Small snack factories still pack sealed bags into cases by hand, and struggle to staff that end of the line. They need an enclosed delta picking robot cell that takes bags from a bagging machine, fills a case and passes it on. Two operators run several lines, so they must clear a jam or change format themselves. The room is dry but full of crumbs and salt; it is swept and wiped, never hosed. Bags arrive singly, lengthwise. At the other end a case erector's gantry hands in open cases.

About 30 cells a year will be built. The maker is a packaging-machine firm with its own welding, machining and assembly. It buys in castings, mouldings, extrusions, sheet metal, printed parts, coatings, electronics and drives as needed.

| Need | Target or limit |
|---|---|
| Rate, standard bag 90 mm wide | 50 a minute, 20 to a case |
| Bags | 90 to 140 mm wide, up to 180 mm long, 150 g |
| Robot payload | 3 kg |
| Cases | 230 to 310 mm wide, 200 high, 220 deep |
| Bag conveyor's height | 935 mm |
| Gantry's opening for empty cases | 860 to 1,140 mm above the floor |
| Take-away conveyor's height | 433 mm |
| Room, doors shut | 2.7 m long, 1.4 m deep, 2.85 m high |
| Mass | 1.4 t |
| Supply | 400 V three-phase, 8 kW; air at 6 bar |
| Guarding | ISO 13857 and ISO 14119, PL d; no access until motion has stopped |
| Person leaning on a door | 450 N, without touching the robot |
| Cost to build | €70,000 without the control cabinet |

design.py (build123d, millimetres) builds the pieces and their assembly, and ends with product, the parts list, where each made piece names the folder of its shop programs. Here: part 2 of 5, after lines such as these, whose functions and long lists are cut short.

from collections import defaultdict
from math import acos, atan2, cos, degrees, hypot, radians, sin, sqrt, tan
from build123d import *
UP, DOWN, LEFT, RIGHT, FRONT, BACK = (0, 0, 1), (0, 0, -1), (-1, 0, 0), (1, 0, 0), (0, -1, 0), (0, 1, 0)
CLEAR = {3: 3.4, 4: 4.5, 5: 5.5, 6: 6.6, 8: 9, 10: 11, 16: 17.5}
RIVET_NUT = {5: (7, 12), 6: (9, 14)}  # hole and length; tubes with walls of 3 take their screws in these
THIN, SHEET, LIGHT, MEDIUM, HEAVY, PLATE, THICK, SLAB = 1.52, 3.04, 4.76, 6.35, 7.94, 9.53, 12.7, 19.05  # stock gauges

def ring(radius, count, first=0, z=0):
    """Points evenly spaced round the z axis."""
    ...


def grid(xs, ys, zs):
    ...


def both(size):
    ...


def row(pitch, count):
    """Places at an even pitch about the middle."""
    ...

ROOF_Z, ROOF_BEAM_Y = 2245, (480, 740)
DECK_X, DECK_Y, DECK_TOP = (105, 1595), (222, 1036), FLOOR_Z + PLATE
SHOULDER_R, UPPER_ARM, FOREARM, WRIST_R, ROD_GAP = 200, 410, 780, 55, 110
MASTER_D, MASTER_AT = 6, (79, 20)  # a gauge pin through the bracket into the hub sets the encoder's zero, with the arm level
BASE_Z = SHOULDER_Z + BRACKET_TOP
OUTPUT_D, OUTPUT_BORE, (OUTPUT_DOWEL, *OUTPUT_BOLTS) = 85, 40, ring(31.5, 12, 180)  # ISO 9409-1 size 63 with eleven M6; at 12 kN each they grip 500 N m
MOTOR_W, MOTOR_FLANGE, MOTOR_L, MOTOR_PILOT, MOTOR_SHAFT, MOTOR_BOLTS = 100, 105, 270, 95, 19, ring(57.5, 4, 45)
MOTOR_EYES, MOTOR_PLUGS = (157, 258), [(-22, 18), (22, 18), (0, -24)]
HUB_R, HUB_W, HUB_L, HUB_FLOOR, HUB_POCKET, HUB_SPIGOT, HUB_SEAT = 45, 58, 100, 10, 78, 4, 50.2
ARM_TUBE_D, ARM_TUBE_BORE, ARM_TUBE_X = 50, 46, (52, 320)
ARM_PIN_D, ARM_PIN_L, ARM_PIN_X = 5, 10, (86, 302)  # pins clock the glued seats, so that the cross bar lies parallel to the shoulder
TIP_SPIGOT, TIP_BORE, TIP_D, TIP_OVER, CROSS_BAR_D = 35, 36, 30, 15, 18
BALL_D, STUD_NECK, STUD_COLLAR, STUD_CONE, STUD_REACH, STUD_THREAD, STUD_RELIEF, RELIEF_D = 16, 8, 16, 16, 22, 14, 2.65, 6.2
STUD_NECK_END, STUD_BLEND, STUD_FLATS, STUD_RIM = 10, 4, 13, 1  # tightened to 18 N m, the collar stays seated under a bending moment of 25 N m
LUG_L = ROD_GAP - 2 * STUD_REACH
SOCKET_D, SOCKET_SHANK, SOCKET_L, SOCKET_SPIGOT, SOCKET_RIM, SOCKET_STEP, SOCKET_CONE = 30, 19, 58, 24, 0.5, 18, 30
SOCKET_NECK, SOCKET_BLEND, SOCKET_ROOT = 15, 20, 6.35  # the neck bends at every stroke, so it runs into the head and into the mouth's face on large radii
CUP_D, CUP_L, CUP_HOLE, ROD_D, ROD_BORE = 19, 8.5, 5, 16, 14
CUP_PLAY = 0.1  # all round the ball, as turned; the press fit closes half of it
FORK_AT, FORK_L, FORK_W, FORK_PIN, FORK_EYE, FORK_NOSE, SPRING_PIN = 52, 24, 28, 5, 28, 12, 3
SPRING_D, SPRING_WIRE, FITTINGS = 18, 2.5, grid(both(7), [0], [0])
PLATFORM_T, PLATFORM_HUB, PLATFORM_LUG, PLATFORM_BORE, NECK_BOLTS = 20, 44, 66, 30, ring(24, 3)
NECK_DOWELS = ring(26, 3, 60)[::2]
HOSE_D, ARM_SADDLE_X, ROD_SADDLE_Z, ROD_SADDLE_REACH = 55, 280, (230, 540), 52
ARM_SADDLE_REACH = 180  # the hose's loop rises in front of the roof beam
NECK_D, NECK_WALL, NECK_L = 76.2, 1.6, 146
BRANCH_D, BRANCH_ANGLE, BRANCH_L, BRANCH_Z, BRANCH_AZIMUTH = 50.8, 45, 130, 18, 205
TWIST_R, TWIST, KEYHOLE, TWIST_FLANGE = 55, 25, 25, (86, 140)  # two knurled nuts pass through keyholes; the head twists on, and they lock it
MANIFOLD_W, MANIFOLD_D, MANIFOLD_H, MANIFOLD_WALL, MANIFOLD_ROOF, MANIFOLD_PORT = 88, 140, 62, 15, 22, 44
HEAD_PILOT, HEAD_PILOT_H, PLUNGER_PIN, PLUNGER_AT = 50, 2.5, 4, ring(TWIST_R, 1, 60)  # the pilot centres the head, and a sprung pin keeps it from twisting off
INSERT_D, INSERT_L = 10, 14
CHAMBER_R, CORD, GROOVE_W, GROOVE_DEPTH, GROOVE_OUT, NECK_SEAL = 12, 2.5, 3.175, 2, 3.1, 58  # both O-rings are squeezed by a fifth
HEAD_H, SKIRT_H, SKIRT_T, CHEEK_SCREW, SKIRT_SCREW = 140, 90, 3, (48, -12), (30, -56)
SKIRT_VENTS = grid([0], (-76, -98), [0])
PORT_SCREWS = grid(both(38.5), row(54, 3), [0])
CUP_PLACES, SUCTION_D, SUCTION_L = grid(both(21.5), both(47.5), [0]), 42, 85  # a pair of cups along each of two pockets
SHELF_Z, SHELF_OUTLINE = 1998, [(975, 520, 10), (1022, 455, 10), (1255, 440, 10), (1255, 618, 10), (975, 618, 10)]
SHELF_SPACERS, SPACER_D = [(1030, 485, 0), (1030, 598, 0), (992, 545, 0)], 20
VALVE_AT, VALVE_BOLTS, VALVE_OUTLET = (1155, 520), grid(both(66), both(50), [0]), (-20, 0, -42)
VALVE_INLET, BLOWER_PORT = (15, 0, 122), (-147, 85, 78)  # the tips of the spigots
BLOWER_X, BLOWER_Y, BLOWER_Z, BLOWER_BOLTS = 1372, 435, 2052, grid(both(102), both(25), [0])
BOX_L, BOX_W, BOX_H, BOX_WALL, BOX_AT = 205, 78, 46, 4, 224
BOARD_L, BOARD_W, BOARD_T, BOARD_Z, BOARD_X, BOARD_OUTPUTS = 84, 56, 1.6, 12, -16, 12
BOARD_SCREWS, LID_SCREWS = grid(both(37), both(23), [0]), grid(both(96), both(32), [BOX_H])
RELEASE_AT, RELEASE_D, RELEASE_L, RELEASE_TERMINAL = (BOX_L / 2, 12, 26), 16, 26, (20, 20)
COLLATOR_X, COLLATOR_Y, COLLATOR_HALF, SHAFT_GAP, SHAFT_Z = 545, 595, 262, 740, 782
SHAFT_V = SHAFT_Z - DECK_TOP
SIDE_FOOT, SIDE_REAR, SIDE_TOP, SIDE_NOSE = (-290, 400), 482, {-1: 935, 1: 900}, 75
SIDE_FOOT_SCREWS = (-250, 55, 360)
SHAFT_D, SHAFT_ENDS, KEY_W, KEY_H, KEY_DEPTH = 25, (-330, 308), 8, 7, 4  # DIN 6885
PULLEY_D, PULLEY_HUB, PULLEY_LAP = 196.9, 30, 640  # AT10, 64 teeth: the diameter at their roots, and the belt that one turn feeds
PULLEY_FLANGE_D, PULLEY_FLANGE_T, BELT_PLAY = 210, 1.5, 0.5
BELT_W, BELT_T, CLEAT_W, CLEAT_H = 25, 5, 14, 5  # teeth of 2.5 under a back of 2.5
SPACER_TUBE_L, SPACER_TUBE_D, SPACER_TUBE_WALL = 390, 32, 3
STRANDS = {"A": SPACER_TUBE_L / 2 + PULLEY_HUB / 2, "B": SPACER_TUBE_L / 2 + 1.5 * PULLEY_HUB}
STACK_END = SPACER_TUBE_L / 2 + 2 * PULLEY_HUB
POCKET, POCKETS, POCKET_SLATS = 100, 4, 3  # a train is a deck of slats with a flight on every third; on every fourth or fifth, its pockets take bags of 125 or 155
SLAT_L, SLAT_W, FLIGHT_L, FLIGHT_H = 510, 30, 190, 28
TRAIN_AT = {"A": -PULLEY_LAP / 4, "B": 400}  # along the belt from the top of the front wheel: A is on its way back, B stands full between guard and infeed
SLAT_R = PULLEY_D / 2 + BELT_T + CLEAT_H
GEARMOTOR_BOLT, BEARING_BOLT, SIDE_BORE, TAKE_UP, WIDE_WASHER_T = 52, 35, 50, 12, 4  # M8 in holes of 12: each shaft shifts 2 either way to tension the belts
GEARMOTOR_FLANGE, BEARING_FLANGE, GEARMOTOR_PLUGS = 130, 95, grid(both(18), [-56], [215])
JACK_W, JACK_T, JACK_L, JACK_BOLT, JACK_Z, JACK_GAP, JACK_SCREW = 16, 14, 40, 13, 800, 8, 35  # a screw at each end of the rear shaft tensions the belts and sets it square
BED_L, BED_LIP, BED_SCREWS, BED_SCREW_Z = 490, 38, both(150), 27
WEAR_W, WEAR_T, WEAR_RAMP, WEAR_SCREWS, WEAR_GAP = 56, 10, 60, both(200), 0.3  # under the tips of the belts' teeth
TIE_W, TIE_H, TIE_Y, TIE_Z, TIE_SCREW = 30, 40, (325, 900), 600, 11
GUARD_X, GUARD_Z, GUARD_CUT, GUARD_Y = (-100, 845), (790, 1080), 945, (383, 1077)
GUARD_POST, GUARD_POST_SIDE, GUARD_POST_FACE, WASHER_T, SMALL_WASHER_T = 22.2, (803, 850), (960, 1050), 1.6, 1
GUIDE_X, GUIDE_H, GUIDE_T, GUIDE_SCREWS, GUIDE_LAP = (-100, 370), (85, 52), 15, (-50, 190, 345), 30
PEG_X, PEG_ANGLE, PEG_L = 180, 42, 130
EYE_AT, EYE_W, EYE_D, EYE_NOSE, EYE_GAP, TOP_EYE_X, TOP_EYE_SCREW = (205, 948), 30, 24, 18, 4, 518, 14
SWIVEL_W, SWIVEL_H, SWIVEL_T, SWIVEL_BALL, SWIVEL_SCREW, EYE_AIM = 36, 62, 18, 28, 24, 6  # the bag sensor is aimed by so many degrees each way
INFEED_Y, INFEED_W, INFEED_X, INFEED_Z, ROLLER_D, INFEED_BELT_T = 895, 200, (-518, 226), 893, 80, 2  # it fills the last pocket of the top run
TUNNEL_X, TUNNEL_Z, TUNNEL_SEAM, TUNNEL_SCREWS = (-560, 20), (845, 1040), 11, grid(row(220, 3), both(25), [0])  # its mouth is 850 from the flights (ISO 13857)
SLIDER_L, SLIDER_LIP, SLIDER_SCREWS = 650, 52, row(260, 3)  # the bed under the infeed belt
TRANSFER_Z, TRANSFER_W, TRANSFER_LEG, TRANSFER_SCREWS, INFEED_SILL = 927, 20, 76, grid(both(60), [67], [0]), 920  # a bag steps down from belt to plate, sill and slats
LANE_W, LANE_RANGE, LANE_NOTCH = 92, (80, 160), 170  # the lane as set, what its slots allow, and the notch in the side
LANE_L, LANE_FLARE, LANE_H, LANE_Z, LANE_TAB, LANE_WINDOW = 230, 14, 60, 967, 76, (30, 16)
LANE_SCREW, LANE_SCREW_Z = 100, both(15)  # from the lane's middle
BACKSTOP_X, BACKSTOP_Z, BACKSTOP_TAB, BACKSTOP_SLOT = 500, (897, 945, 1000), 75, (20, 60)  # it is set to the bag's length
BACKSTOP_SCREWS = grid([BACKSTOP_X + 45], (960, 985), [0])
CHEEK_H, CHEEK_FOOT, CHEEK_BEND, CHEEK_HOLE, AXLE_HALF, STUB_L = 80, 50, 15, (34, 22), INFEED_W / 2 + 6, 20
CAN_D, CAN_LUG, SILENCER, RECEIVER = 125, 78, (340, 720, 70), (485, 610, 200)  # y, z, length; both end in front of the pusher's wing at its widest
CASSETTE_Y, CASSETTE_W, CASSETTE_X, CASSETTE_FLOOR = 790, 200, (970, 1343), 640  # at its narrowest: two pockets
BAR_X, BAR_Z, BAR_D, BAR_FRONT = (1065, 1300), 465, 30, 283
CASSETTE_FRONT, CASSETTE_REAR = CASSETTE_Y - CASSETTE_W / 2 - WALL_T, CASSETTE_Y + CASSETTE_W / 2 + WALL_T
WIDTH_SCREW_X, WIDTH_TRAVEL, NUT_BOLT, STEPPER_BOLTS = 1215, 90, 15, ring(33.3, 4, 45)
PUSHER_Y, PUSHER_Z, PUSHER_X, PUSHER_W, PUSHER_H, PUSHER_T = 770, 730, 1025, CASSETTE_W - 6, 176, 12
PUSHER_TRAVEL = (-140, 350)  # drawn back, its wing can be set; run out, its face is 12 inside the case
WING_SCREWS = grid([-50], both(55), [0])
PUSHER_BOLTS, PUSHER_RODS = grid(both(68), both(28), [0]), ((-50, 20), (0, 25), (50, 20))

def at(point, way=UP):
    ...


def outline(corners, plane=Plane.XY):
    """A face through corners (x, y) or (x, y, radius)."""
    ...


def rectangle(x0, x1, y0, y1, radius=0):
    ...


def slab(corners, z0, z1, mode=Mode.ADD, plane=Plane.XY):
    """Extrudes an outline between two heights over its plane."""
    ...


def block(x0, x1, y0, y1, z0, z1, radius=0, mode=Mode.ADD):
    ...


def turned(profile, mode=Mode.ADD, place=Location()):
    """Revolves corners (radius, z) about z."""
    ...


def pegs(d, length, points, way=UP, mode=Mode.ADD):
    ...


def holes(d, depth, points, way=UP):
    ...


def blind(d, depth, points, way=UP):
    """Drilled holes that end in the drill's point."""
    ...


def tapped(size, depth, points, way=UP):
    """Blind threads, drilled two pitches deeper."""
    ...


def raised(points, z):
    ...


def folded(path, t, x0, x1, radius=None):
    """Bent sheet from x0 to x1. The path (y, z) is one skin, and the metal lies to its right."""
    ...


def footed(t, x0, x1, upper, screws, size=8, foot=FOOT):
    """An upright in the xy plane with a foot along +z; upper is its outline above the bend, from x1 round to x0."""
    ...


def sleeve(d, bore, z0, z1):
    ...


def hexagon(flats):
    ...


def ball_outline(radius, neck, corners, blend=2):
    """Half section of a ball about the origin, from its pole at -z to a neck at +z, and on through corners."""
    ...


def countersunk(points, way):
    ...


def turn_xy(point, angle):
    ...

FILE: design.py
# The motor's parts stand along z from its flange.
def make_motor_housing():
    w, c = MOTOR_W / 2, 19
    with BuildPart() as part:
        block(-MOTOR_FLANGE / 2, MOTOR_FLANGE / 2, -MOTOR_FLANGE / 2, MOTOR_FLANGE / 2, 0, 12, 8)
        slab([turn_xy(p, a) for a in (0, 90, 180, 270) for p in ((w, -c, 4), (w, c, 4))], 12, MOTOR_L)
        pegs(MOTOR_PILOT - 0.04, 3, [(0, 0, 0)], DOWN)
        turned([(0, -3), (11, -3), (11, 2), (23.5, 2), (23.5, 16), (41, 16), (41, 150), (23.5, 150), (23.5, 164), (41, 164), (41, 246), (0, 246)], Mode.SUBTRACT)
        holes(CLEAR[8], 12, MOTOR_BOLTS)
        holes(5, 11, grid([w], [0], MOTOR_EYES), LEFT)
        pegs(26, 20, [(x, y, MOTOR_L) for x, y in MOTOR_PLUGS[:2]])  # M23 power and encoder sockets
        pegs(14, 14, [(*MOTOR_PLUGS[2], MOTOR_L)])  # M12 brake socket
    return part.part


def make_motor_stator():
    with BuildPart() as part:
        turned([(29, 20, 3), (39, 20, 3), (39, 33), (41, 33), (41, 133), (39, 133), (39, 146, 3), (29, 146, 3), (29, 133), (26.5, 133), (26.5, 33), (29, 33)])
    return part.part


def make_motor_rotor():
    r = MOTOR_SHAFT / 2
    with BuildPart() as part:
        turned([(0, -40), (r, -40), (r, 0), (10, 0), (10, 16), (13, 16), (13, 33), (26, 33), (26, 133), (13, 133), (13, 150), (10, 150), (10, 190), (33, 190), (33, 195), (5, 195), (5, 232), (0, 232)])
    return part.part


def make_motor_bearing():
    with BuildPart() as part:
        sleeve(47, 20.06, 0, 14)
    return part.part


def make_motor_brake():
    with BuildPart() as part:
        turned([(12, 164), (41, 164), (41, 200), (12, 200), (12, 195.2), (35, 195.2), (35, 189.8), (12, 189.8)])
    return part.part


def make_motor_encoder():
    with BuildPart() as part:
        turned([(5.1, 210), (29, 210), (29, 246), (0, 246), (0, 233), (5.1, 233)])
    return part.part


def make_arm_hub():
    """Bolts to the reducer's flange at z = 0; the arm runs along x."""
    neck = HUB_W / 2
    with BuildPart() as part:
        with BuildSketch(Plane.XY.offset(-HUB_W)) as shape:
            Circle(HUB_R)
            Rectangle(HUB_L, HUB_W, align=(Align.MIN, Align.CENTER))
            fillet([v for v in shape.vertices() if 1 < v.X < HUB_R and abs(abs(v.Y) - neck) < 0.01], 20)
        extrude(amount=HUB_W)
        pegs(OUTPUT_BORE - 0.04, HUB_SPIGOT, [(0, 0, 0)])
        chamfer(part.edges().sort_by(Axis.Z)[-1], 0.5)
        holes(HUB_POCKET, HUB_W - HUB_FLOOR, [(0, 0, -HUB_W)])
        holes(CLEAR[6], HUB_FLOOR, OUTPUT_BOLTS, DOWN)
        holes(6, HUB_FLOOR, [OUTPUT_DOWEL], DOWN)
        holes(HUB_SEAT, HUB_L - ARM_TUBE_X[0], [(HUB_L, 0, -neck)], LEFT)
        holes(ARM_PIN_D, neck, [(ARM_PIN_X[0], neck, -neck)], FRONT)
        blind(MASTER_D, 6, raised([MASTER_AT], 0), DOWN)
    return part.part


def make_arm_tube():
    with BuildPart() as part:
        sleeve(ARM_TUBE_D, ARM_TUBE_BORE, 0, ARM_TUBE_X[1] - ARM_TUBE_X[0])
        holes(ARM_PIN_D, ARM_TUBE_D, [(0, 0, x - ARM_TUBE_X[0]) for x in ARM_PIN_X], BACK)
    return part.part


def make_arm_tip():
    """Plugs the tube's end at z = 0."""
    plug, elbow = ARM_TUBE_BORE / 2 - 0.1, UPPER_ARM - ARM_TUBE_X[1]
    with BuildPart() as part:
        turned([(0, 2), (TIP_BORE / 2, 2), (TIP_BORE / 2, -TIP_SPIGOT), (plug - 1, -TIP_SPIGOT), (plug, 1 - TIP_SPIGOT), (plug, 0), (ARM_TUBE_D / 2, 0), (ARM_TUBE_D / 2, 6), (TIP_D / 2, 36),
                (TIP_D / 2, elbow + TIP_OVER - 2), (TIP_D / 2 - 2, elbow + TIP_OVER), (0, elbow + TIP_OVER)])
        holes(CROSS_BAR_D, TIP_D + 2, [(0, -TIP_D / 2 - 1, elbow)], BACK)
        holes(ARM_PIN_D, ARM_TUBE_D, grid([0], [0], (ARM_PIN_X[1] - ARM_TUBE_X[1], elbow)), LEFT)
    return part.part


def chamfered_bar(d, z0, z1, edge=0.5):
    turned([(0, z0), (d / 2 - edge, z0), (d / 2, z0 + edge), (d / 2, z1 - edge), (d / 2 - edge, z1), (0, z1)])


def make_cross_bar():
    with BuildPart() as part:
        chamfered_bar(CROSS_BAR_D - 0.08, -LUG_L / 2, LUG_L / 2)
        for end in both(1):
            tapped(8, STUD_THREAD + 3, [(0, 0, end * LUG_L / 2)], (0, 0, -end))
        holes(ARM_PIN_D, 2 * CROSS_BAR_D, [(0, -CROSS_BAR_D, 0)], BACK)
    return part.part


def stud_section(ball=BALL_D):
    neck, collar, end = STUD_NECK / 2, STUD_COLLAR / 2, STUD_REACH + STUD_THREAD
    section = ball_outline(ball / 2, neck, [(neck, STUD_NECK_END), (collar, STUD_CONE), (collar, STUD_REACH), (RELIEF_D / 2, STUD_REACH), (RELIEF_D / 2, STUD_REACH + STUD_RELIEF),
                                            (4, STUD_REACH + STUD_RELIEF), (4, end - 1), (3, end), (0, end)])
    return section.fillet_2d(STUD_BLEND, [v for v in section.vertices() if abs(v.Z - STUD_NECK_END) < 0.001])


def make_ball_stud():
    """The ball's centre is the origin; the M8 thread points along z."""
    with BuildPart() as part:
        revolve(stud_section(), Axis.Z)
        for side in both(1):
            block(side * STUD_FLATS / 2, side * STUD_COLLAR, *both(STUD_COLLAR), STUD_NECK_END, STUD_REACH - STUD_RIM, mode=Mode.SUBTRACT)
    return part.part


def socket_section():
    shank, plug, end = SOCKET_SHANK / 2, ROD_BORE / 2 - 0.08, SOCKET_L + SOCKET_SPIGOT
    return ball_outline(SOCKET_D / 2, SOCKET_NECK / 2, [(shank, SOCKET_CONE), (shank, SOCKET_L), (plug, SOCKET_L), (plug, end - 1), (plug - 1, end), (0, end)], SOCKET_BLEND)


def make_socket():
    """The ball's centre is the origin; the rod runs along z and the mouth opens toward x."""
    with BuildPart() as part:
        revolve(socket_section(), Axis.Z)
        slab([(-SOCKET_RIM, -SOCKET_D), (SOCKET_D, -SOCKET_D), (SOCKET_D, SOCKET_STEP), (-SOCKET_RIM, SOCKET_STEP, SOCKET_ROOT)], *both(SOCKET_D), Mode.SUBTRACT, Plane.XZ)
        holes(CUP_D, CUP_L, [(-SOCKET_RIM, 0, 0)], LEFT)
        holes(3, SOCKET_D, [(0, 0, 0)], LEFT)  # a worn cup is pushed out through this hole
        holes(FORK_PIN, SOCKET_D, [(0, -SOCKET_D / 2, FORK_AT)], BACK)
    return part.part


def make_socket_cup():
    """The ball's centre is the origin; the cup lies behind it along z."""
    r, back = CUP_D / 2 + 0.045, SOCKET_RIM + CUP_L  # pressed in; in service the springs keep it on the seat's floor
    with BuildPart() as part:
        turned([(CUP_HOLE / 2, SOCKET_RIM), (r, SOCKET_RIM), (r, back - 0.5), (r - 0.5, back), (CUP_HOLE / 2, back)])
        Sphere(BALL_D / 2 + CUP_PLAY, mode=Mode.SUBTRACT)
    return part.part


def make_forearm_rod():
    with BuildPart() as part:
        sleeve(ROD_D, ROD_BORE, 0, FOREARM - 2 * SOCKET_L)
    return part.part


def make_spring_fork():
    """Swings on a pin along y; the spring's loop is pinned into the slit nose at +x."""
    gap = SOCKET_SHANK / 2 + 0.3
    with BuildPart() as part:
        slab([(-10, -12, 9), (FORK_L, -5, 2), (FORK_L, 5, 2), (-10, 12, 9)], -FORK_W / 2, FORK_W / 2, plane=Plane.XZ)
        slab([(-20, -14), (FORK_L + 4, -14), (FORK_L - 10, -2), (FORK_L - 10, 2), (FORK_L + 4, 14), (-20, 14)], -gap, gap, Mode.SUBTRACT, Plane.XZ)
        holes(FORK_PIN + 0.3, FORK_W, [(0, -FORK_W / 2, 0)], BACK)
        slab([(FORK_L - 3, -5), (FORK_EYE + 5, -5, 4), (FORK_EYE + 5, 5, 4), (FORK_L - 3, 5)], -FORK_NOSE / 2, FORK_NOSE / 2, plane=Plane.XZ)
        block(FORK_L - 0.5, FORK_EYE + 6, -SPRING_WIRE / 2 - 0.4, SPRING_WIRE / 2 + 0.4, -6, 6, mode=Mode.SUBTRACT)
        holes(SPRING_PIN, FORK_NOSE, [(FORK_EYE, -FORK_NOSE / 2, 0)], BACK)
    return part.part


def make_forearm_spring():
    """Lies along x about its middle, stretched between the pins of two forks."""
    mean = (SPRING_D - SPRING_WIRE) / 2
    loop = ROD_GAP / 2 - FORK_EYE + (SPRING_PIN + SPRING_WIRE) / 2 - mean
    with BuildPart() as part:  # the coils are drawn as a sleeve
        turned(rectangle(SPRING_D / 2 - SPRING_WIRE, SPRING_D / 2, 4 - loop, loop - 4), place=Rot(0, 90, 0))
        with Locations(*[at((x, 0, 0), BACK) for x in both(loop)]):
            Torus(mean, SPRING_WIRE / 2)
    return part.part


def stud_seats():
    """The platform's six threads: each mouth, and the way into it."""
    return [(turn_xy((WRIST_R, side * LUG_L / 2, 0), a), turn_xy((0, -side, 0), a)) for a in (0, 120, 240) for side in both(1)]


def make_platform():
    half = LUG_L / 2
    root = sqrt(PLATFORM_HUB**2 - half**2)
    with BuildPart() as part:
        slab([turn_xy(c, a) for a in (0, 120, 240) for c in ((root, -half, 8), (PLATFORM_LUG, -half, 3), (PLATFORM_LUG, half, 3), (root, half, 8))], -PLATFORM_T / 2, PLATFORM_T / 2)
        holes(PLATFORM_BORE, PLATFORM_T, [(0, 0, -PLATFORM_T / 2)])
        holes(CLEAR[5], PLATFORM_T, raised(NECK_BOLTS, -PLATFORM_T / 2))
        holes(6, PLATFORM_T, raised(NECK_DOWELS, -PLATFORM_T / 2))
        for mouth, way in stud_seats():
            tapped(8, STUD_THREAD + 3, [mouth], way)
    return part.part


def saddle(carrier, reach):
    """Two rings: one is glued round the arm, the hose runs through the other."""
    with BuildPart() as part:
        pegs(carrier + 8, 16, [(0, 0, -8)])
        pegs(HOSE_D + 10, 16, [(reach, 0, -8)])
        block(0, reach, -8, 8, -8, 8)
        holes(carrier + 0.4, 16, [(0, 0, -8)])
        holes(HOSE_D + 2, 16, [(reach, 0, -8)])
    return part.part


def make_arm_saddle():
    return saddle(ARM_TUBE_D, ARM_SADDLE_REACH)


def make_rod_saddle():
    return saddle(ROD_D, ROD_SADDLE_REACH)


# ======================================================================== neck and suction head

BRANCH_WAY = (sin(radians(BRANCH_ANGLE)), 0, cos(radians(BRANCH_ANGLE)))
NECK_PORT_D, NECK_PORT_Z = 44, BRANCH_Z + 35


def make_neck_tube():
    with BuildPart() as part:
        sleeve(NECK_D, NECK_D - 2 * NECK_WALL, 0, NECK_L)
        holes(NECK_PORT_D, NECK_D, [(0, 0, NECK_PORT_Z)], RIGHT)
    return part.part


def make_neck_branch():
    """Tube along z, notched to sit on the neck, whose axis passes through the origin."""
    lean = Vector(-BRANCH_WAY[0], 0, BRANCH_WAY[2])
    with BuildPart() as part:
        sleeve(BRANCH_D, BRANCH_D - 2 * NECK_WALL, 0, BRANCH_L)
        holes(NECK_D, 4 * BRANCH_L, [lean * -2 * BRANCH_L], lean)
    return part.part


def make_neck_cap():
    with BuildPart() as part:
        pegs(NECK_D, MEDIUM, [(0, 0, 0)])
        holes(5, MEDIUM, NECK_BOLTS + FITTINGS)
        holes(6, MEDIUM, NECK_DOWELS)
    return part.part


def make_push_in_fitting():
    with BuildPart() as part:
        turned([(1.25, -4), (2.5, -4), (2.5, 0), (5, 0), (5, 19), (3, 19), (3, 6), (1.25, 6)])
    return part.part

def make_neck_flange():
    w, d = TWIST_FLANGE
    with BuildPart() as part:
        block(-w / 2, w / 2, -d / 2, d / 2, 0, SHEET, 20)
        holes(HEAD_PILOT, SHEET, [(0, 0, 0)])
        holes(6, SHEET, PLUNGER_AT)
        with BuildSketch():
            for angle in (90, 270):
                SlotArc(Edge.make_circle(TWIST_R, start_angle=angle, end_angle=angle + TWIST), CLEAR[6])
        extrude(amount=SHEET, mode=Mode.SUBTRACT)
        holes(KEYHOLE, SHEET, ring(TWIST_R, 2, 90 + TWIST))
    return part.part


def make_index_plunger():
    """Screws into the flange, whose top is z = 0."""
    pin = PLUNGER_PIN / 2
    with BuildPart() as part:  # body, pin and knob are drawn in one
        turned([(0, -SHEET - 5), (pin - 0.5, -SHEET - 5), (pin, -SHEET - 4.5), (pin, -3), (3, -3), (3, 14), (7, 16), (7, 24, 2), (0, 24)])
        slab(hexagon(8), 0, 12)
    return part.part


def make_threaded_insert():
    with BuildPart() as part:
        sleeve(INSERT_D, 6, -INSERT_L, 0)
    return part.part


# The head's pieces hang from z = 0, the manifold's top.
def chamber(out=0):
    """The chamber's outline, grown by so much."""
    w, d = MANIFOLD_W / 2 - MANIFOLD_WALL + out, MANIFOLD_D / 2 - MANIFOLD_WALL + out
    return rectangle(-w, w, -d, d, CHAMBER_R + out)


def make_manifold():
    w, d, pilot = MANIFOLD_W / 2, MANIFOLD_D / 2, HEAD_PILOT / 2 - 0.15
    with BuildPart() as part:
        block(-w, w, -d, d, -MANIFOLD_H, 0)
        slab(chamber(GROOVE_OUT + GROOVE_W / 2), -MANIFOLD_H, GROOVE_DEPTH - MANIFOLD_H, Mode.SUBTRACT)
        slab(chamber(GROOVE_OUT - GROOVE_W / 2), -MANIFOLD_H, GROOVE_DEPTH - MANIFOLD_H)
        slab(chamber(), -MANIFOLD_H, -MANIFOLD_ROOF, Mode.SUBTRACT)
        turned([(0, 0), (pilot, 0), (pilot, HEAD_PILOT_H - 0.5), (pilot - 0.5, HEAD_PILOT_H), (0, HEAD_PILOT_H)])
        holes(MANIFOLD_PORT, MANIFOLD_H, [(0, 0, HEAD_PILOT_H)], DOWN)
        turned(rectangle(NECK_SEAL / 2, NECK_SEAL / 2 + GROOVE_W, -GROOVE_DEPTH, 0), Mode.SUBTRACT)
        tapped(INSERT_D, INSERT_L + 0.5, grid([0], both(TWIST_R), [0]), DOWN)
        blind(PLUNGER_PIN + 0.2, 6, PLUNGER_AT, DOWN)
        tapped(4, 12, raised(PORT_SCREWS, -MANIFOLD_H))
        for side in both(1):
            tapped(4, 13, grid([side * w], both(CHEEK_SCREW[0]), [CHEEK_SCREW[1]]), (-side, 0, 0))
            tapped(4, 11, grid(both(SKIRT_SCREW[0]), [side * d], [SKIRT_SCREW[1]]), (0, -side, 0))
    return part.part


def make_neck_seal():
    with BuildPart() as part:
        Torus((NECK_SEAL + CORD) / 2, CORD / 2)
    return part.part


def make_chamber_seal():
    """An O-ring, as it lies in its groove."""
    path = outline(chamber(GROOVE_OUT)).outer_wire()
    with BuildPart() as part:
        with BuildSketch(Plane(path @ 0, z_dir=path % 0)):
            Circle(CORD / 2)
        sweep(path=path)
    return part.part


def make_hose_cuff():
    """Sits on a spigot that ends at z = 0, and takes the hose on its other side."""
    with BuildPart() as part:
        block(0, 37, -9, 9, -18, -6, 2)
        turned([(0, -24), (29, -24), (29, -18), (29.7, -18), (29.7, -6), (29, -6), (30.5, 0), (30.5, 14), (0, 14)])
        holes(BRANCH_D, 24, [(0, 0, 0)], DOWN)
        holes(HOSE_D + 0.4, 14, [(0, 0, 0)])
    return part.part


def make_port_plate():
    with BuildPart() as part:
        block(-MANIFOLD_W / 2, MANIFOLD_W / 2, -MANIFOLD_D / 2, MANIFOLD_D / 2, 0, MEDIUM, 2)
        holes(12, MEDIUM, CUP_PLACES)
        holes(CLEAR[4], MEDIUM, PORT_SCREWS)
    return part.part


def make_head_cheek():
    half = MANIFOLD_D / 2 + SKIRT_T
    with BuildPart() as part:
        block(-half, half, -HEAD_H, 0, 0, LIGHT, 3)
        holes(CLEAR[4], LIGHT, grid(both(CHEEK_SCREW[0]), [CHEEK_SCREW[1]], [0]))
        with BuildSketch():
            with Locations(*grid(row(44, 3), (-34, -78, -116), [0])):
                SlotOverall(32, 12)
        extrude(amount=LIGHT, mode=Mode.SUBTRACT)
    return part.part


def make_head_skirt():
    with BuildPart() as part:
        block(-MANIFOLD_W / 2, MANIFOLD_W / 2, -HEAD_H, SKIRT_H - HEAD_H, 0, SKIRT_T, 2)
        holes(CLEAR[4], SKIRT_T, grid(both(SKIRT_SCREW[0]), [SKIRT_SCREW[1]], [0]) + SKIRT_VENTS)
    return part.part


def make_suction_cup():
    """Hangs from z = 0 on its M12 nipple."""
    r, lip = SUCTION_D / 2, -SUCTION_L
    bellows = [(r, lip), (r - 8, lip + 9), (r, lip + 17), (r - 8, lip + 25), (r, lip + 33), (r - 11, lip + 43)]
    with BuildPart() as part:
        turned([*bellows, (r - 11, -6), (9, -6), (9, 0), (6, 0), (6, 6), (4, 6), (4, lip + 43), *[(x - 2, z) for x, z in bellows[-2::-1]]])
    return part.part


# ======================================================================== vacuum and brake box


def make_valve_shelf():
    spot = lambda p: (p[0] - VALVE_AT[0], p[1] - VALVE_AT[1], p[2])
    with BuildPart() as part:
        slab([spot(c) for c in SHELF_OUTLINE], 0, PLATE)
        holes(CLEAR[10], PLATE, [spot(p) for p in SHELF_SPACERS])
        holes(CLEAR[6], PLATE, VALVE_BOLTS)
        holes(HOSE_D + 7, PLATE, raised([VALVE_OUTLET], 0))
    return part.part


def make_shelf_spacer():
    with BuildPart() as part:
        sleeve(SPACER_D, CLEAR[10], 0, BASE_Z - SHELF_Z - PLATE)
    return part.part


def make_vacuum_valve():
    with BuildPart() as part:
        block(-80, 80, -65, 65, 0, 82, 12)
        block(-150, 80, -65, 65, 50, 82, 12)
        turned([(0, 82), (46, 82), (46, 90), (52, 90), (52, 180, 4), (0, 180)], place=Pos(-83, 0, 0))
        pegs(BRANCH_D, 175, [VALVE_INLET], LEFT)
        pegs(BRANCH_D, 50, [VALVE_OUTLET])
        holes(BRANCH_D - 4, 100, [VALVE_OUTLET])
        holes(BRANCH_D - 4, 175, [VALVE_INLET], LEFT)
        holes(6, 14, VALVE_BOLTS)
    return part.part


def make_blower():
    """The motor's axis runs along y through the origin; the foot is on top."""
    top, fan = ROOF_Z - THICK - BLOWER_Z, Plane.ZX.location
    with BuildPart() as part:
        turned([(0, -123), (70, -123), (72, -125), (90, -125, 16), (90, -45), (82, -45), (82, 45), (0, 45)], place=fan)
        turned([(0, 45), (112, 45, 24), (112, 140, 24), (0, 140)], place=Pos(0, 0, 60) * fan)
        block(-45, 45, -30, 30, 60, top)
        block(-115, 115, -40, 40, top - 10, top, 8)
        pegs(BRANCH_D, 60, [BLOWER_PORT], RIGHT)
        holes(BRANCH_D - 4, 60, [BLOWER_PORT], RIGHT)
        holes(CLEAR[8], 10, raised(BLOWER_BOLTS, top), DOWN)
    return part.part


BOX_GLANDS = [((60, -BOX_W / 2, 26), FRONT), *[((-BOX_L / 2, y, 26), LEFT) for y in row(19, 3)]]
BOX_FIXING = [(z - BOX_AT, 0, BOX_WALL) for z in MOTOR_EYES]


def make_brake_box():
    l, w = BOX_L / 2, BOX_W / 2
    with BuildPart() as part:
        block(-l, l, -w, w, 0, BOX_H, 5)
        block(BOX_WALL - l, l - BOX_WALL, BOX_WALL - w, w - BOX_WALL, BOX_WALL, BOX_H, 2, Mode.SUBTRACT)
        pegs(9, 12, LID_SCREWS, DOWN)
        holes(4, 12, LID_SCREWS, DOWN)
        pegs(6.5, BOARD_Z, [(x + BOARD_X, y, 0) for x, y, _ in BOARD_SCREWS])
        holes(3, 7, [(x + BOARD_X, y, BOARD_Z) for x, y, _ in BOARD_SCREWS], DOWN)
        holes(CLEAR[5], BOX_WALL, BOX_FIXING, DOWN)
        for point, way in BOX_GLANDS:
            holes(12, BOX_WALL, [point], -Vector(way))
        holes(RELEASE_D, BOX_WALL, [RELEASE_AT], LEFT)
    return part.part


def make_release_button():
    r = RELEASE_D / 2
    with BuildPart() as part:  # housing and button are drawn in one
        turned([(0, -RELEASE_L), (r - 1, -RELEASE_L), (r - 1, -8), (r, -8), (r, 0), (r + 2.5, 0), (r + 2.5, 5, 1), (r - 1, 5), (r - 1, 3), (0, 3)])
    return part.part


def make_brake_box_lid():
    with BuildPart() as part:
        block(-BOX_L / 2, BOX_L / 2, -BOX_W / 2, BOX_W / 2, 0, 6, 5)
        holes(CLEAR[4], 6, raised(LID_SCREWS, 0))
        holes(7.6, 3, raised(LID_SCREWS, 3))
    return part.part


def make_brake_board():
    with BuildPart() as part:
        block(-BOARD_L / 2, BOARD_L / 2, -BOARD_W / 2, BOARD_W / 2, 0, BOARD_T)
        holes(3.2, BOARD_T, BOARD_SCREWS)
    return part.part


# ======================================================================== collator


def upright(x, y, foot_way):
    """The place of a footed plate whose back is at (x, y) on the deck."""
    return Plane((x, y, DECK_TOP), x_dir=Vector(UP).cross(Vector(foot_way)), z_dir=foot_way).location


def on(place, points):
    """Points of the cell, in the coordinates of a piece at that place."""
    return [tuple(Plane(place).to_local_coords(Vector(p))) for p in points]


SIDE_AT = {hand: upright(COLLATOR_X + hand * COLLATOR_HALF, COLLATOR_Y, (hand, 0, 0)) for hand in both(1)}
SHAFT_Y = [COLLATOR_Y + y for y in both(SHAFT_GAP / 2)]
GUARD_POST_Y = (GUARD_Y[0] + GUARD_POST / 2, GUARD_Y[1] - GUARD_POST / 2)
BED_TOP, WEAR_X = SHAFT_Z + PULLEY_D / 2 - WEAR_GAP - WEAR_T, sum(STRANDS.values()) / 2
JACKED_Y = {-1: SHAFT_Y[1] - GEARMOTOR_FLANGE / 2, 1: SHAFT_Y[1] - BEARING_FLANGE / 2}


def side_points(hand, ys, zs, z=0):
    """Points on a collator side, from their y and z in the cell."""
    return [(hand * (y - COLLATOR_Y), height - DECK_TOP, z) for y in ys for height in zs]


def square_about(hand, y, z, half, face=0):
    return side_points(hand, (y - half, y + half), (z - half, z + half), face)


def bed_screws(hand, z=0):
    return side_points(hand, [COLLATOR_Y + y for y in BED_SCREWS], [BED_TOP - BED_SCREW_Z], z)


def tie_screws(hand, z=0):
    return side_points(hand, TIE_Y, [TIE_Z + v for v in both(TIE_SCREW)], z)


def cheek_screws(z=0):
    return side_points(-1, [INFEED_Y + y for y in both(AXLE_HALF + CHEEK_HOLE[0])], [INFEED_Z + v for v in both(CHEEK_HOLE[1])], z)


def lane_screws():
    return side_points(-1, [INFEED_Y + y for y in both(LANE_SCREW)], [LANE_Z + z for z in LANE_SCREW_Z])


def transfer_screws():
    return [side_points(-1, [INFEED_Y + u], [TRANSFER_Z - v])[0] for u, v, _ in TRANSFER_SCREWS]


def jack_screws(hand, z=0):
    return side_points(hand, [JACKED_Y[hand] - JACK_GAP - JACK_W / 2], [JACK_Z + v for v in both(JACK_BOLT)], z)


def pusher_screws(z=0):
    return [side_points(1, [PUSHER_Y + u], [PUSHER_Z + v], z)[0] for u, v, _ in PUSHER_BOLTS]


def can_screws(can, z=0):
    return side_points(1, [can[0]], [can[1] + v for v in both(CAN_LUG)], z)


def collator_side(hand):
    top, nose = SIDE_TOP[hand] - DECK_TOP, -SHAFT_GAP / 2 - SIDE_NOSE
    upper = [(SIDE_FOOT[1], 300, 40), (SIDE_REAR, SHAFT_V - SIDE_NOSE, 40), (SIDE_REAR, top, 6), (SIDE_FOOT[0] + 40, top, 30), (-SHAFT_GAP / 2 + 60, SHAFT_V + SIDE_NOSE, 30),
             (nose, SHAFT_V + SIDE_NOSE, 25), (nose, SHAFT_V - SIDE_NOSE, 25), (SIDE_FOOT[0], 280, 20)]
    with BuildPart() as part:
        footed(HEAVY, hand * SIDE_FOOT[0], hand * SIDE_FOOT[1], [(hand * u, v, r) for u, v, r in upper], [hand * u for u in SIDE_FOOT_SCREWS])
        holes(SIDE_BORE, HEAVY, side_points(hand, SHAFT_Y, [SHAFT_Z]))
        holes(8, HEAVY, [p for y in SHAFT_Y for p in square_about(hand, y, SHAFT_Z, BEARING_BOLT if hand > 0 else GEARMOTOR_BOLT)])
        holes(CLEAR[6], HEAVY, tie_screws(hand))
        holes(CLEAR[5], HEAVY, bed_screws(hand))
        holes(6, HEAVY, side_points(hand, GUARD_POST_Y, GUARD_POST_SIDE) + jack_screws(hand))
        if hand > 0:
            holes(CLEAR[6], HEAVY, pusher_screws())
            holes(6, HEAVY, can_screws(SILENCER) + can_screws(RECEIVER))
            for u, d in PUSHER_RODS:
                holes(d + 4, HEAVY, side_points(hand, [PUSHER_Y + u], [PUSHER_Z]))
        else:
            (u, sill, _), ear = side_points(hand, [INFEED_Y], [INFEED_SILL])[0], LANE_SCREW + 22
            block(u - ear, u + ear, sill, LANE_Z + LANE_H / 2 - DECK_TOP, 0, HEAVY, 6)
            block(u - LANE_NOTCH / 2, u + LANE_NOTCH / 2, sill, sill + 2 * LANE_H, 0, HEAVY, 5, Mode.SUBTRACT)  # the bags pass through this notch
            holes(6, HEAVY, cheek_screws())
            holes(5, HEAVY, lane_screws() + transfer_screws())
            u, v, _ = side_points(hand, [PUSHER_Y], [PUSHER_Z])[0]
            block(u - 81, u + 81, v - 40, v + 41, 0, HEAVY, 5, Mode.SUBTRACT)  # the pusher's tail rests in this window
    return part.part


def make_left_collator_side():
    return collator_side(-1)


def make_right_collator_side():
    return collator_side(1)


def key_places(train):
    """Middle and length of each key."""
    return [(z, 28) for z in (*both(STRANDS[train]), SHAFT_ENDS[0] + 24)]


def collator_shaft(train):
    with BuildPart() as part:
        chamfered_bar(SHAFT_D - 0.02, *SHAFT_ENDS, 1)
        with BuildSketch(Plane.YZ.offset(SHAFT_D / 2 - KEY_DEPTH)):
            for z, length in key_places(train):
                with Locations((0, z)):
                    SlotOverall(length, KEY_W, rotation=90)
        extrude(amount=KEY_DEPTH, mode=Mode.SUBTRACT)
    return part.part


def make_front_shaft():
    return collator_shaft("A")


def make_rear_shaft():
    return collator_shaft("B")


def make_key():
    with BuildPart() as part:
        with BuildSketch(Plane.YZ):
            SlotOverall(28, KEY_W, rotation=90)
        extrude(amount=KEY_H)
    return part.part


def keyway(z0, z1, play=0.02):
    block(0, SHAFT_D / 2 + KEY_H - KEY_DEPTH + 0.3, -KEY_W / 2 - play, KEY_W / 2 + play, z0, z1, mode=Mode.SUBTRACT)


def pulley_wheel(bore, hub):
    # The teeth are left plain: pulleys are drawn to their roots, and belts to their tips
    r, face, flange = PULLEY_D / 2, BELT_W / 2 + BELT_PLAY, PULLEY_FLANGE_D / 2
    half = [(bore / 2, hub), (36, hub), (36, 4), (r - 10, 4), (r - 10, face + PULLEY_FLANGE_T), (flange, face + PULLEY_FLANGE_T), (flange, face), (r, face)]
    turned(half + [(x, -z) for x, z in half[::-1]])


def make_drive_pulley():
    with BuildPart() as part:
        pulley_wheel(SHAFT_D, PULLEY_HUB / 2)
        keyway(-PULLEY_HUB, PULLEY_HUB)
    return part.part


def make_idler_pulley():
    with BuildPart() as part:
        pulley_wheel(42.06, BELT_W / 2)
        sleeve(48, 37, -6, 6)
    return part.part


def make_idler_race():
    half = PULLEY_HUB / 2
    with BuildPart() as part:
        turned([(SHAFT_D / 2, -half), (21, -half), (21, -6.05), (18.45, -6.05), (18.45, 6.05), (21, 6.05), (21, half), (SHAFT_D / 2, half)])
        keyway(-half, half)
    return part.part


def belt_loop(d, gap, t, width):
    """A belt round two wheels on y, about its middle; its width lies along z."""
    with BuildSketch(Plane.XY.offset(-width / 2)) as loop:
        SlotCenterToCenter(gap, d + 2 * t, rotation=90)
        SlotCenterToCenter(gap, d, rotation=90, mode=Mode.SUBTRACT)
    extrude(loop.sketch, width)


def slat_places(train):
    """The middle of each slat's underside, about the point midway between the shafts."""
    places = []
    for offset in row(POCKET / POCKET_SLATS, POCKETS * POCKET_SLATS + 1):
        wrapped = min(max(-TRAIN_AT[train] - offset, 0), PULLEY_LAP / 2)
        places.append(Pos(0, -SHAFT_GAP / 2, 0) * Rot(360 * wrapped / PULLEY_LAP, 0, 0) * Pos(0, TRAIN_AT[train] + offset + wrapped, SLAT_R))
    return places


def pocket_belt(train):
    """Its width lies along x; it has a cleat with a threaded insert for each slat."""
    under = (Align.CENTER, Align.CENTER, Align.MAX)
    with BuildPart() as part:
        with BuildSketch(Plane.YZ):
            SlotCenterToCenter(SHAFT_GAP, PULLEY_D + 2 * BELT_T)
            SlotCenterToCenter(SHAFT_GAP, PULLEY_D, mode=Mode.SUBTRACT)
        extrude(amount=BELT_W / 2, both=True)
        with Locations(*slat_places(train)):
            Box(BELT_W, CLEAT_W, CLEAT_H + 1, align=under)
            Cylinder(2.5, CLEAT_H + 2, align=under, mode=Mode.SUBTRACT)
    return part.part


def make_inner_pocket_belt():
    return pocket_belt("A")


def make_outer_pocket_belt():
    return pocket_belt("B")


SLAT_HOLES = grid([x for strand in STRANDS.values() for x in both(strand)], [0], [0])  # a slat suits either train


def make_slat():
    with BuildPart() as part:
        block(-SLAT_L / 2, SLAT_L / 2, -SLAT_W / 2, SLAT_W / 2, 0, SHEET, 3)
        holes(CLEAR[5], SHEET, SLAT_HOLES)
    return part.part


def make_flight():
    """A slat whose leading edge is bent up, from the infeed as far as the backstop."""
    half, edge = SLAT_L / 2, SLAT_W / 2
    with BuildPart() as part:
        folded([(edge, 0), (-edge, 0), (-edge, FLIGHT_H)], SHEET, -half, FLIGHT_L - half)
        fillet(part.edges().filter_by(Axis.Y).group_by(Axis.Z)[-1], 10)
        slab([(0.5 * FLIGHT_L - half, 8 - edge), (half, 8 - edge, 3), (half, edge, 3), (0.5 * FLIGHT_L - half, edge)], 0, SHEET)
        holes(CLEAR[5], SHEET, SLAT_HOLES)
    return part.part


def make_spacer_tube():
    with BuildPart() as part:
        sleeve(SPACER_TUBE_D, SPACER_TUBE_D - 2 * SPACER_TUBE_WALL, -SPACER_TUBE_L / 2, SPACER_TUBE_L / 2)
    return part.part


# Gear motors and flange bearings stand on a collator side's outer face, with z pointing outward.
def make_gear_motor():
    with BuildPart() as part:
        block(*both(GEARMOTOR_FLANGE / 2), *both(GEARMOTOR_FLANGE / 2), 0, 10, 12)
        pegs(96, 85, [(0, 0, 10)])
        block(-40, 40, -40, 40, 95, 245, 10)
        turned([(0, 0), (20.05, 0), (20.05, 20), (26, 20), (26, 40), (20.05, 40), (20.05, 66.1), (0, 66.1)], Mode.SUBTRACT)
        holes(TAKE_UP, 10, grid(both(GEARMOTOR_BOLT), both(GEARMOTOR_BOLT), [0]))
        pegs(22, 16, GEARMOTOR_PLUGS, BACK)
    return part.part


def make_gear_motor_output():
    inner, end = STACK_END - COLLATOR_HALF - HEAVY, -SHAFT_ENDS[0] - COLLATOR_HALF - HEAVY
    with BuildPart() as part:
        turned([(SHAFT_D / 2, inner), (20, inner), (20, 20.05), (25.9, 20.05), (25.9, 39.95), (20, 39.95), (20, 66), (0, 66), (0, end), (SHAFT_D / 2, end)])
        keyway(inner, end)
    return part.part


def make_flange_bearing():
    with BuildPart() as part:  # F205: 95 square, holes of 12 on 70
        block(*both(BEARING_FLANGE / 2), *both(BEARING_FLANGE / 2), 0, 14, 12)
        turned([(0, 14), (34, 14), (32, 27), (0, 27)])
        turned([(0, 0), (19, 0), (19, 8), (24.05, 8), (24.05, 22), (19, 22), (19, 27), (0, 27)], Mode.SUBTRACT)
        holes(TAKE_UP, 14, grid(both(BEARING_BOLT), both(BEARING_BOLT), [0]))
    return part.part


def make_flange_bearing_race():
    inner = STACK_END - COLLATOR_HALF - HEAVY
    with BuildPart() as part:  # a spacer ring and the clamp collar are drawn in one with it
        turned([(SHAFT_D / 2, inner), (17, inner), (17, 8.05), (24, 8.05), (24, 21.95), (17, 21.95), (17, 35.8), (SHAFT_D / 2, 35.8)])
    return part.part


def make_collator_bed():
    """Carries the wear strips. Its length lies along x, its top is z = 0."""
    half = COLLATOR_HALF
    with BuildPart() as part:
        folded([(-half, -BED_LIP), (-half, 0), (half, 0), (half, -BED_LIP)], LIGHT, -BED_L / 2, BED_L / 2)
        for side in both(1):
            holes(5, LIGHT, grid(BED_SCREWS, [side * half], [-BED_SCREW_Z]), (0, -side, 0))
        holes(CLEAR[5], LIGHT, grid(WEAR_SCREWS, both(WEAR_X), [0]), DOWN)
    return part.part


def make_wear_strip():
    """Lies along z; two strands slide on its +y face."""
    half, ramp = WEAR_T / 2, WEAR_T * tan(radians(WEAR_RAMP))
    with BuildPart() as part:
        slab([(-half, -BED_L / 2), (half, ramp - BED_L / 2), (half, BED_L / 2 - ramp), (-half, BED_L / 2)], -WEAR_W / 2, WEAR_W / 2, plane=Plane.YZ)
        holes(5, WEAR_T, grid([0], [-half], WEAR_SCREWS), BACK)
    return part.part


def make_jack_block():
    """Its +y face lies on a collator side; the jack screw runs along x."""
    with BuildPart() as part:
        block(*both(JACK_W / 2), *both(JACK_T / 2), *both(JACK_L / 2))
        holes(CLEAR[6], JACK_T, grid([0], [-JACK_T / 2], both(JACK_BOLT)), BACK)
        holes(6, JACK_W, [(-JACK_W / 2, 1, 0)], RIGHT)
    return part.part


def make_backstop():
    """Hangs between the guards, along y, and stops the bags; x is its height, and its tabs point along z."""
    half, (low, high) = (GUARD_Y[1] - GUARD_Y[0]) / 2, [z - BACKSTOP_Z[0] for z in BACKSTOP_Z[1:]]
    with BuildPart() as part:
        folded([(half, BACKSTOP_TAB), (half, 0), (-half, 0), (-half, BACKSTOP_TAB)], SHEET, 0, high)
        block(low, 2 * high, 40 - half, half - 40, 0, SHEET, 20, Mode.SUBTRACT)
        with BuildSketch(Plane.XZ):
            with Locations(*[(z - BACKSTOP_Z[0], sum(BACKSTOP_SLOT) / 2) for _, z, _ in BACKSTOP_SCREWS]):
                SlotCenterToCenter(BACKSTOP_SLOT[1] - BACKSTOP_SLOT[0], CLEAR[5], rotation=90)
        extrude(amount=half, both=True, mode=Mode.SUBTRACT)
    return part.part


def make_lane_guide():
    """Its slotted tab lies on the left side, z = 0, and is set to the bag's width; its blade flares out over the infeed belt."""
    along, across = [Vector(0, *turn_xy(way, -LANE_FLARE)) for way in ((0, 1), (1, 0))]
    beam = along * (CHEEK_BACK - EYE_AT[0] + SHEET / 2 * sin(radians(LANE_FLARE))) / along.Z
    with BuildPart() as part:
        folded([(LANE_TAB, 0), (0, 0), tuple(along * LANE_L)[1:]], SHEET, -LANE_H / 2, LANE_H / 2)
        with BuildSketch():
            with Locations(*grid(LANE_SCREW_Z, [LANE_SCREW - sum(LANE_RANGE) / 4], [0])):
                SlotCenterToCenter((LANE_RANGE[1] - LANE_RANGE[0]) / 2, CLEAR[5], rotation=90)
        extrude(amount=SHEET, mode=Mode.SUBTRACT)
        with BuildSketch(Plane(beam, x_dir=RIGHT, z_dir=across)):  # for the bag sensor's beam
            with Locations(*grid(both(LANE_Z - EYE_AT[1]), [0], [0])):
                SlotOverall(*LANE_WINDOW, rotation=90)
        extrude(amount=SHEET, mode=Mode.SUBTRACT)
    return part.part


def make_transfer_plate():
    """Its leg lies on the left side, z = 0, and hangs along y; its top reaches to the infeed belt's nose."""
    half = INFEED_W / 2 - 5
    with BuildPart() as part:
        folded([(TRANSFER_LEG, 0), (0, 0), (0, TRANSFER_W)], THIN, -half, half)
        holes(CLEAR[5], THIN, TRANSFER_SCREWS)
    return part.part


def make_tie_bar():
    with BuildPart() as part:
        block(-TIE_H / 2, TIE_H / 2, -TIE_W / 2, TIE_W / 2, -COLLATOR_HALF, COLLATOR_HALF)
        for end in both(1):
            tapped(6, 15, grid(both(TIE_SCREW), [0], [end * COLLATOR_HALF]), (0, 0, -end))
    return part.part


def make_guard_post():
    half = GUARD_POST / 2
    with BuildPart() as part:
        block(-half, half, -half, half, 0, GUARD_Z[1] - GUARD_Z[0] - 10)
        holes(CLEAR[6], GUARD_POST, grid([-half], [0], [z - GUARD_Z[0] for z in GUARD_POST_SIDE]), RIGHT)
        holes(6, GUARD_POST, grid([0], [-half], [z - GUARD_Z[0] for z in GUARD_POST_FACE]), BACK)
    return part.part


GUARD_POST_X = [COLLATOR_X + x for x in both(COLLATOR_HALF + HEAVY + GUARD_POST / 2)]
GUIDE_SCREW_Z, TOP_EYE_Z = GUARD_Z[1] - GUIDE_LAP / 2, GUARD_Z[1] - 12


def make_collator_guard():
    """x as in the cell, y its height."""
    (x0, x1), (z0, z1), gap = GUARD_X, GUARD_Z, COLLATOR_HALF + HEAVY + 1
    with BuildPart() as part:
        slab([(x0, z0, 6), (COLLATOR_X - gap, z0, 3), (COLLATOR_X - gap, GUARD_CUT, 2), (COLLATOR_X + gap, GUARD_CUT, 2), (COLLATOR_X + gap, z0, 3), (x1, z0, 6), (x1, z1, 35), (x0, z1, 6)], 0, SHEET)
        holes(CLEAR[6], SHEET, grid(GUARD_POST_X, GUARD_POST_FACE, [0]) + grid(GUIDE_SCREWS, [GUIDE_SCREW_Z], [0]))
        holes(SWIVEL_BALL - 2, SHEET, [(*EYE_AT, 0)])  # the bag sensor looks through here, across the infeed belt
        holes(CLEAR[5], SHEET, grid(EYE_AT[:1], [EYE_AT[1] + z for z in both(SWIVEL_SCREW)], [0]) + grid([TOP_EYE_X + x for x in both(TOP_EYE_SCREW)], [TOP_EYE_Z], [0]) + BACKSTOP_SCREWS)
    return part.part


def make_infeed_guide():
    """x as in the cell, y its height over the guard's top edge; it is notched round the guard's post."""
    (x0, x1), notch = GUIDE_X, GUARD_POST / 2 + 8
    with BuildPart() as part:
        slab([(x0, -GUIDE_LAP), (GUARD_POST_X[0] - notch, -GUIDE_LAP), (GUARD_POST_X[0] - notch, -2, 6), (GUARD_POST_X[0] + notch, -2, 6), (GUARD_POST_X[0] + notch, -GUIDE_LAP), (x1, -GUIDE_LAP),
              (x1, GUIDE_H[1], 4), (x0, GUIDE_H[0], 4)], 0, GUIDE_T)
        holes(6, GUIDE_T, grid(GUIDE_SCREWS, [-GUIDE_LAP / 2], [0]) + [(PEG_X + x * cos(radians(PEG_ANGLE)), 22 + x * sin(radians(PEG_ANGLE)), 0) for x in (0, 22)])
    return part.part


def make_guide_lever():
    """A fixed handle, by which the unscrewed guide is lifted off."""
    with BuildPart() as part:
        block(-13, PEG_L, -13, 13, 0, MEDIUM, 8)
        holes(CLEAR[6], MEDIUM, grid((0, 22), [0], [0]))
        holes(6, MEDIUM, [(PEG_L - 26, 0, 0)])
    return part.part


def make_lever_knob():
    with BuildPart() as part:
        turned([(0, -6), (3, -6), (3, 0), (8, 0), (8, 8), (18, 12), (18, 24, 5), (0, 24)])
    return part.part


def make_height_sensor():
    half = 31
    with BuildPart() as part:
        block(-half, half, -9, 38, 0, 20, 3)
        holes(CLEAR[5], 6, grid(both(TOP_EYE_SCREW), [0], [0]))
        holes(10, 14, grid(both(TOP_EYE_SCREW), [0], [6]))
        pegs(12, 14, [(-half, 14.5, 10)], LEFT)
    return part.part


# The bag sensor and its swivel lie about the ball's centre; the beam leaves along -z.
def make_sensor_swivel():
    half = SWIVEL_T / 2
    with BuildPart() as part:  # the locking screw is drawn in one with the housing
        block(*both(SWIVEL_W / 2), *both(SWIVEL_H / 2), -half, half, 12)
        pegs(8.5, 5, [(SWIVEL_W / 2, 0, 0)], RIGHT)
        Sphere(SWIVEL_BALL / 2 + 0.03, mode=Mode.SUBTRACT)
        holes(CLEAR[5], SWIVEL_T, grid([0], both(SWIVEL_SCREW), [-half]))
        holes(10, SWIVEL_T - 6, grid([0], both(SWIVEL_SCREW), [half]), DOWN)
    return part.part


def make_swivel_ball():
    with BuildPart() as part:
        Sphere(SWIVEL_BALL / 2)
        Box(SWIVEL_H, SWIVEL_H, SWIVEL_T - 2, mode=Mode.INTERSECT)
        holes(EYE_NOSE, SWIVEL_T, [(0, 0, -SWIVEL_T / 2)])
    return part.part

def make_bag_sensor():
    back = SWIVEL_T / 2 + EYE_GAP
    with BuildPart() as part:
        block(*both(EYE_W / 2), *both(EYE_W / 2), back, back + EYE_D, 3)
        pegs(EYE_NOSE, back + SWIVEL_T / 2 - 1, [(0, 0, back)], DOWN)
        pegs(12, 14, [(-EYE_W / 2, 0, back + EYE_D / 2)], LEFT)
    return part.part


CHEEK_BACK = COLLATOR_X - COLLATOR_HALF - HEAVY


def make_infeed_cheek():
    """Runs along y from the collator's side to the tunnel's mouth; its foot points along z."""
    with BuildPart() as part:
        folded([(CHEEK_BACK - TUNNEL_X[0], 0), (0, 0), (0, CHEEK_FOOT)], HEAVY, -CHEEK_H / 2, CHEEK_H / 2, CHEEK_BEND)
        fillet(part.edges().filter_by(Axis.Z).group_by(Axis.Y)[-1], 4)
        for x, size in zip(INFEED_X, (8, 16)):
            holes(CLEAR[size], HEAVY, [(0, CHEEK_BACK - x, 0)])
        holes(CLEAR[5], HEAVY, grid([0], [CHEEK_BACK - sum(INFEED_X) / 2 + x for x in SLIDER_SCREWS], [0]))
        holes(5, HEAVY, [(z, CHEEK_BACK - sum(TUNNEL_X) / 2 + x, 0) for x, z, _ in TUNNEL_SCREWS])
        holes(CLEAR[6], HEAVY, grid(both(CHEEK_HOLE[1]), [0], [CHEEK_HOLE[0]]), BACK)
    return part.part


def channel(length, half, leg, screws, drop, d):
    """Its back is z = 0, and its legs stand along z, with holes for the screws so far from the back."""
    with BuildPart() as part:
        folded([(half, leg), (half, 0), (-half, 0), (-half, leg)], THIN, -length / 2, length / 2)
        for side in both(1):
            holes(d, THIN, grid(screws, [side * half], [drop]), (0, -side, 0))
    return part.part


SLIDER_TOP, TUNNEL_HALF = ROLLER_D / 2 - WEAR_GAP, AXLE_HALF + HEAVY + THIN


def make_slider_bed():
    return channel(SLIDER_L, AXLE_HALF, SLIDER_LIP, SLIDER_SCREWS, SLIDER_TOP, RIVET_NUT[5][0])


def tunnel_half(back):
    """back: the height of its back in the cell."""
    reach, upper = abs(back - INFEED_Z), [p for p in TUNNEL_SCREWS if p[1] > 0]
    return channel(TUNNEL_X[1] - TUNNEL_X[0], TUNNEL_HALF, reach - TUNNEL_SEAM, [p[0] for p in upper], reach - upper[0][1], CLEAR[5])


def make_tunnel_pan():
    return tunnel_half(TUNNEL_Z[0])


def make_tunnel_hood():
    return tunnel_half(TUNNEL_Z[1])


def roller_axle(core):
    pegs(20, 2 * AXLE_HALF, [(0, 0, -AXLE_HALF)])
    pegs(core, INFEED_W - 24.1, [(0, 0, 12.05 - INFEED_W / 2)])


def make_drum_motor_stator():
    """Its lead comes out through the stub at -z."""
    with BuildPart() as part:
        roller_axle(68)
        chamfered_bar(16, -AXLE_HALF - STUB_L, AXLE_HALF + STUB_L, 1)
        holes(8, 2 * STUB_L, [(0, 0, -AXLE_HALF - STUB_L)])
    return part.part


def make_roller_axle():
    with BuildPart() as part:
        roller_axle(26)
        for end in both(1):
            holes(8, 15, [(0, 0, end * AXLE_HALF)], (0, 0, -end))
    return part.part


def make_drum_motor_shell():
    half = INFEED_W / 2
    with BuildPart() as part:  # the drum motor's crown, which tracks the belt, is left off
        sleeve(ROLLER_D, 20.1, -half, half)
        holes(ROLLER_D - 6, INFEED_W - 24, [(0, 0, 12 - half)])
    return part.part


def make_roller_shell():
    return make_drum_motor_shell()


def make_infeed_belt():
    with BuildPart() as part:
        belt_loop(ROLLER_D, INFEED_X[1] - INFEED_X[0], INFEED_BELT_T, INFEED_W - 4)
    return part.part


def can(length):
    """A round vessel along x, on a strap with two lugs."""
    r, half = CAN_D / 2, length / 2
    with BuildPart() as part:
        block(-15, 15, -CAN_LUG - 10, CAN_LUG + 10, 0, 10, 6)
        turned([(0, -half - 8), (16, -half - 8), (16, -half - 4), (38, -half - 4), (38, -half), (r, -half, 14), (r, half, 14), (0, half)], place=Pos(0, 0, r + 6) * Rot(0, 90, 0))
        holes(CLEAR[6], 10, grid([0], both(CAN_LUG), [0]))
    return part.part


def make_exhaust_silencer():
    return can(SILENCER[2])


def make_air_receiver():
    return can(RECEIVER[2])


# ======================================================================== pusher, cassette and tipper

RAM_END, RAM_BOLTS, RAM_HOME = PUSHER_X - COLLATOR_X - COLLATOR_HALF, [(x, 0, 0) for x, _ in PUSHER_RODS], -545
PUSHER_EDGES = [CASSETTE_Y - PUSHER_Y + y for y in both(PUSHER_W / 2)]


def make_pusher_body():
    """Its head lies on the inner face of the right collator side, z = 0."""
    with BuildPart() as part:
        block(-80, 80, -40, 40, -600, 0, 6)
        block(-40, 40, -38, 38, -760, -600, 10)
        block(-66.05, 66.05, -20.05, 20.05, RAM_HOME - 40, RAM_HOME + PUSHER_TRAVEL[1] - PUSHER_TRAVEL[0], mode=Mode.SUBTRACT)
        for x, d in PUSHER_RODS:
            holes(d + 0.06, 100, [(x, 0, 0)], DOWN)
        holes(6, 16, PUSHER_BOLTS, DOWN)
    return part.part


def make_pusher_ram():
    root = RAM_HOME - PUSHER_TRAVEL[0]
    with BuildPart() as part:
        block(-66, 66, -20, 20, root - 40, root)
        for x, d in PUSHER_RODS:
            pegs(d, RAM_END - root, [(x, 0, root)])
        holes(6, 14, raised(RAM_BOLTS, RAM_END), DOWN)
    return part.part


def make_pusher_plate():
    with BuildPart() as part:
        block(*PUSHER_EDGES, -PUSHER_H / 2, PUSHER_H / 2, 0, PUSHER_T, 10)
        countersunk(raised(RAM_BOLTS, PUSHER_T), DOWN)
        holes(6, PUSHER_T, WING_SCREWS)
    return part.part


def make_pusher_wing():
    """Is clamped behind the plate, and is slid out to the front as far as the cassette is widened."""
    with BuildPart() as part:
        block(*PUSHER_EDGES, -PUSHER_H / 2, PUSHER_H / 2, 0, LIGHT, 10)
        block(PUSHER_RODS[0][0] - 12, PUSHER_W, -14, 14, 0, LIGHT, 12, Mode.SUBTRACT)
        with BuildSketch():
            with Locations(*[(x + WIDTH_TRAVEL / 2, y) for x, y, _ in WING_SCREWS]):
                SlotCenterToCenter(WIDTH_TRAVEL, CLEAR[6])
        extrude(amount=LIGHT, mode=Mode.SUBTRACT)
    return part.part


FRONT_SUPPORT_AT, REAR_SUPPORT_AT = upright(0, BAR_FRONT - HEAVY, BACK), upright(0, CASSETTE_REAR, BACK)
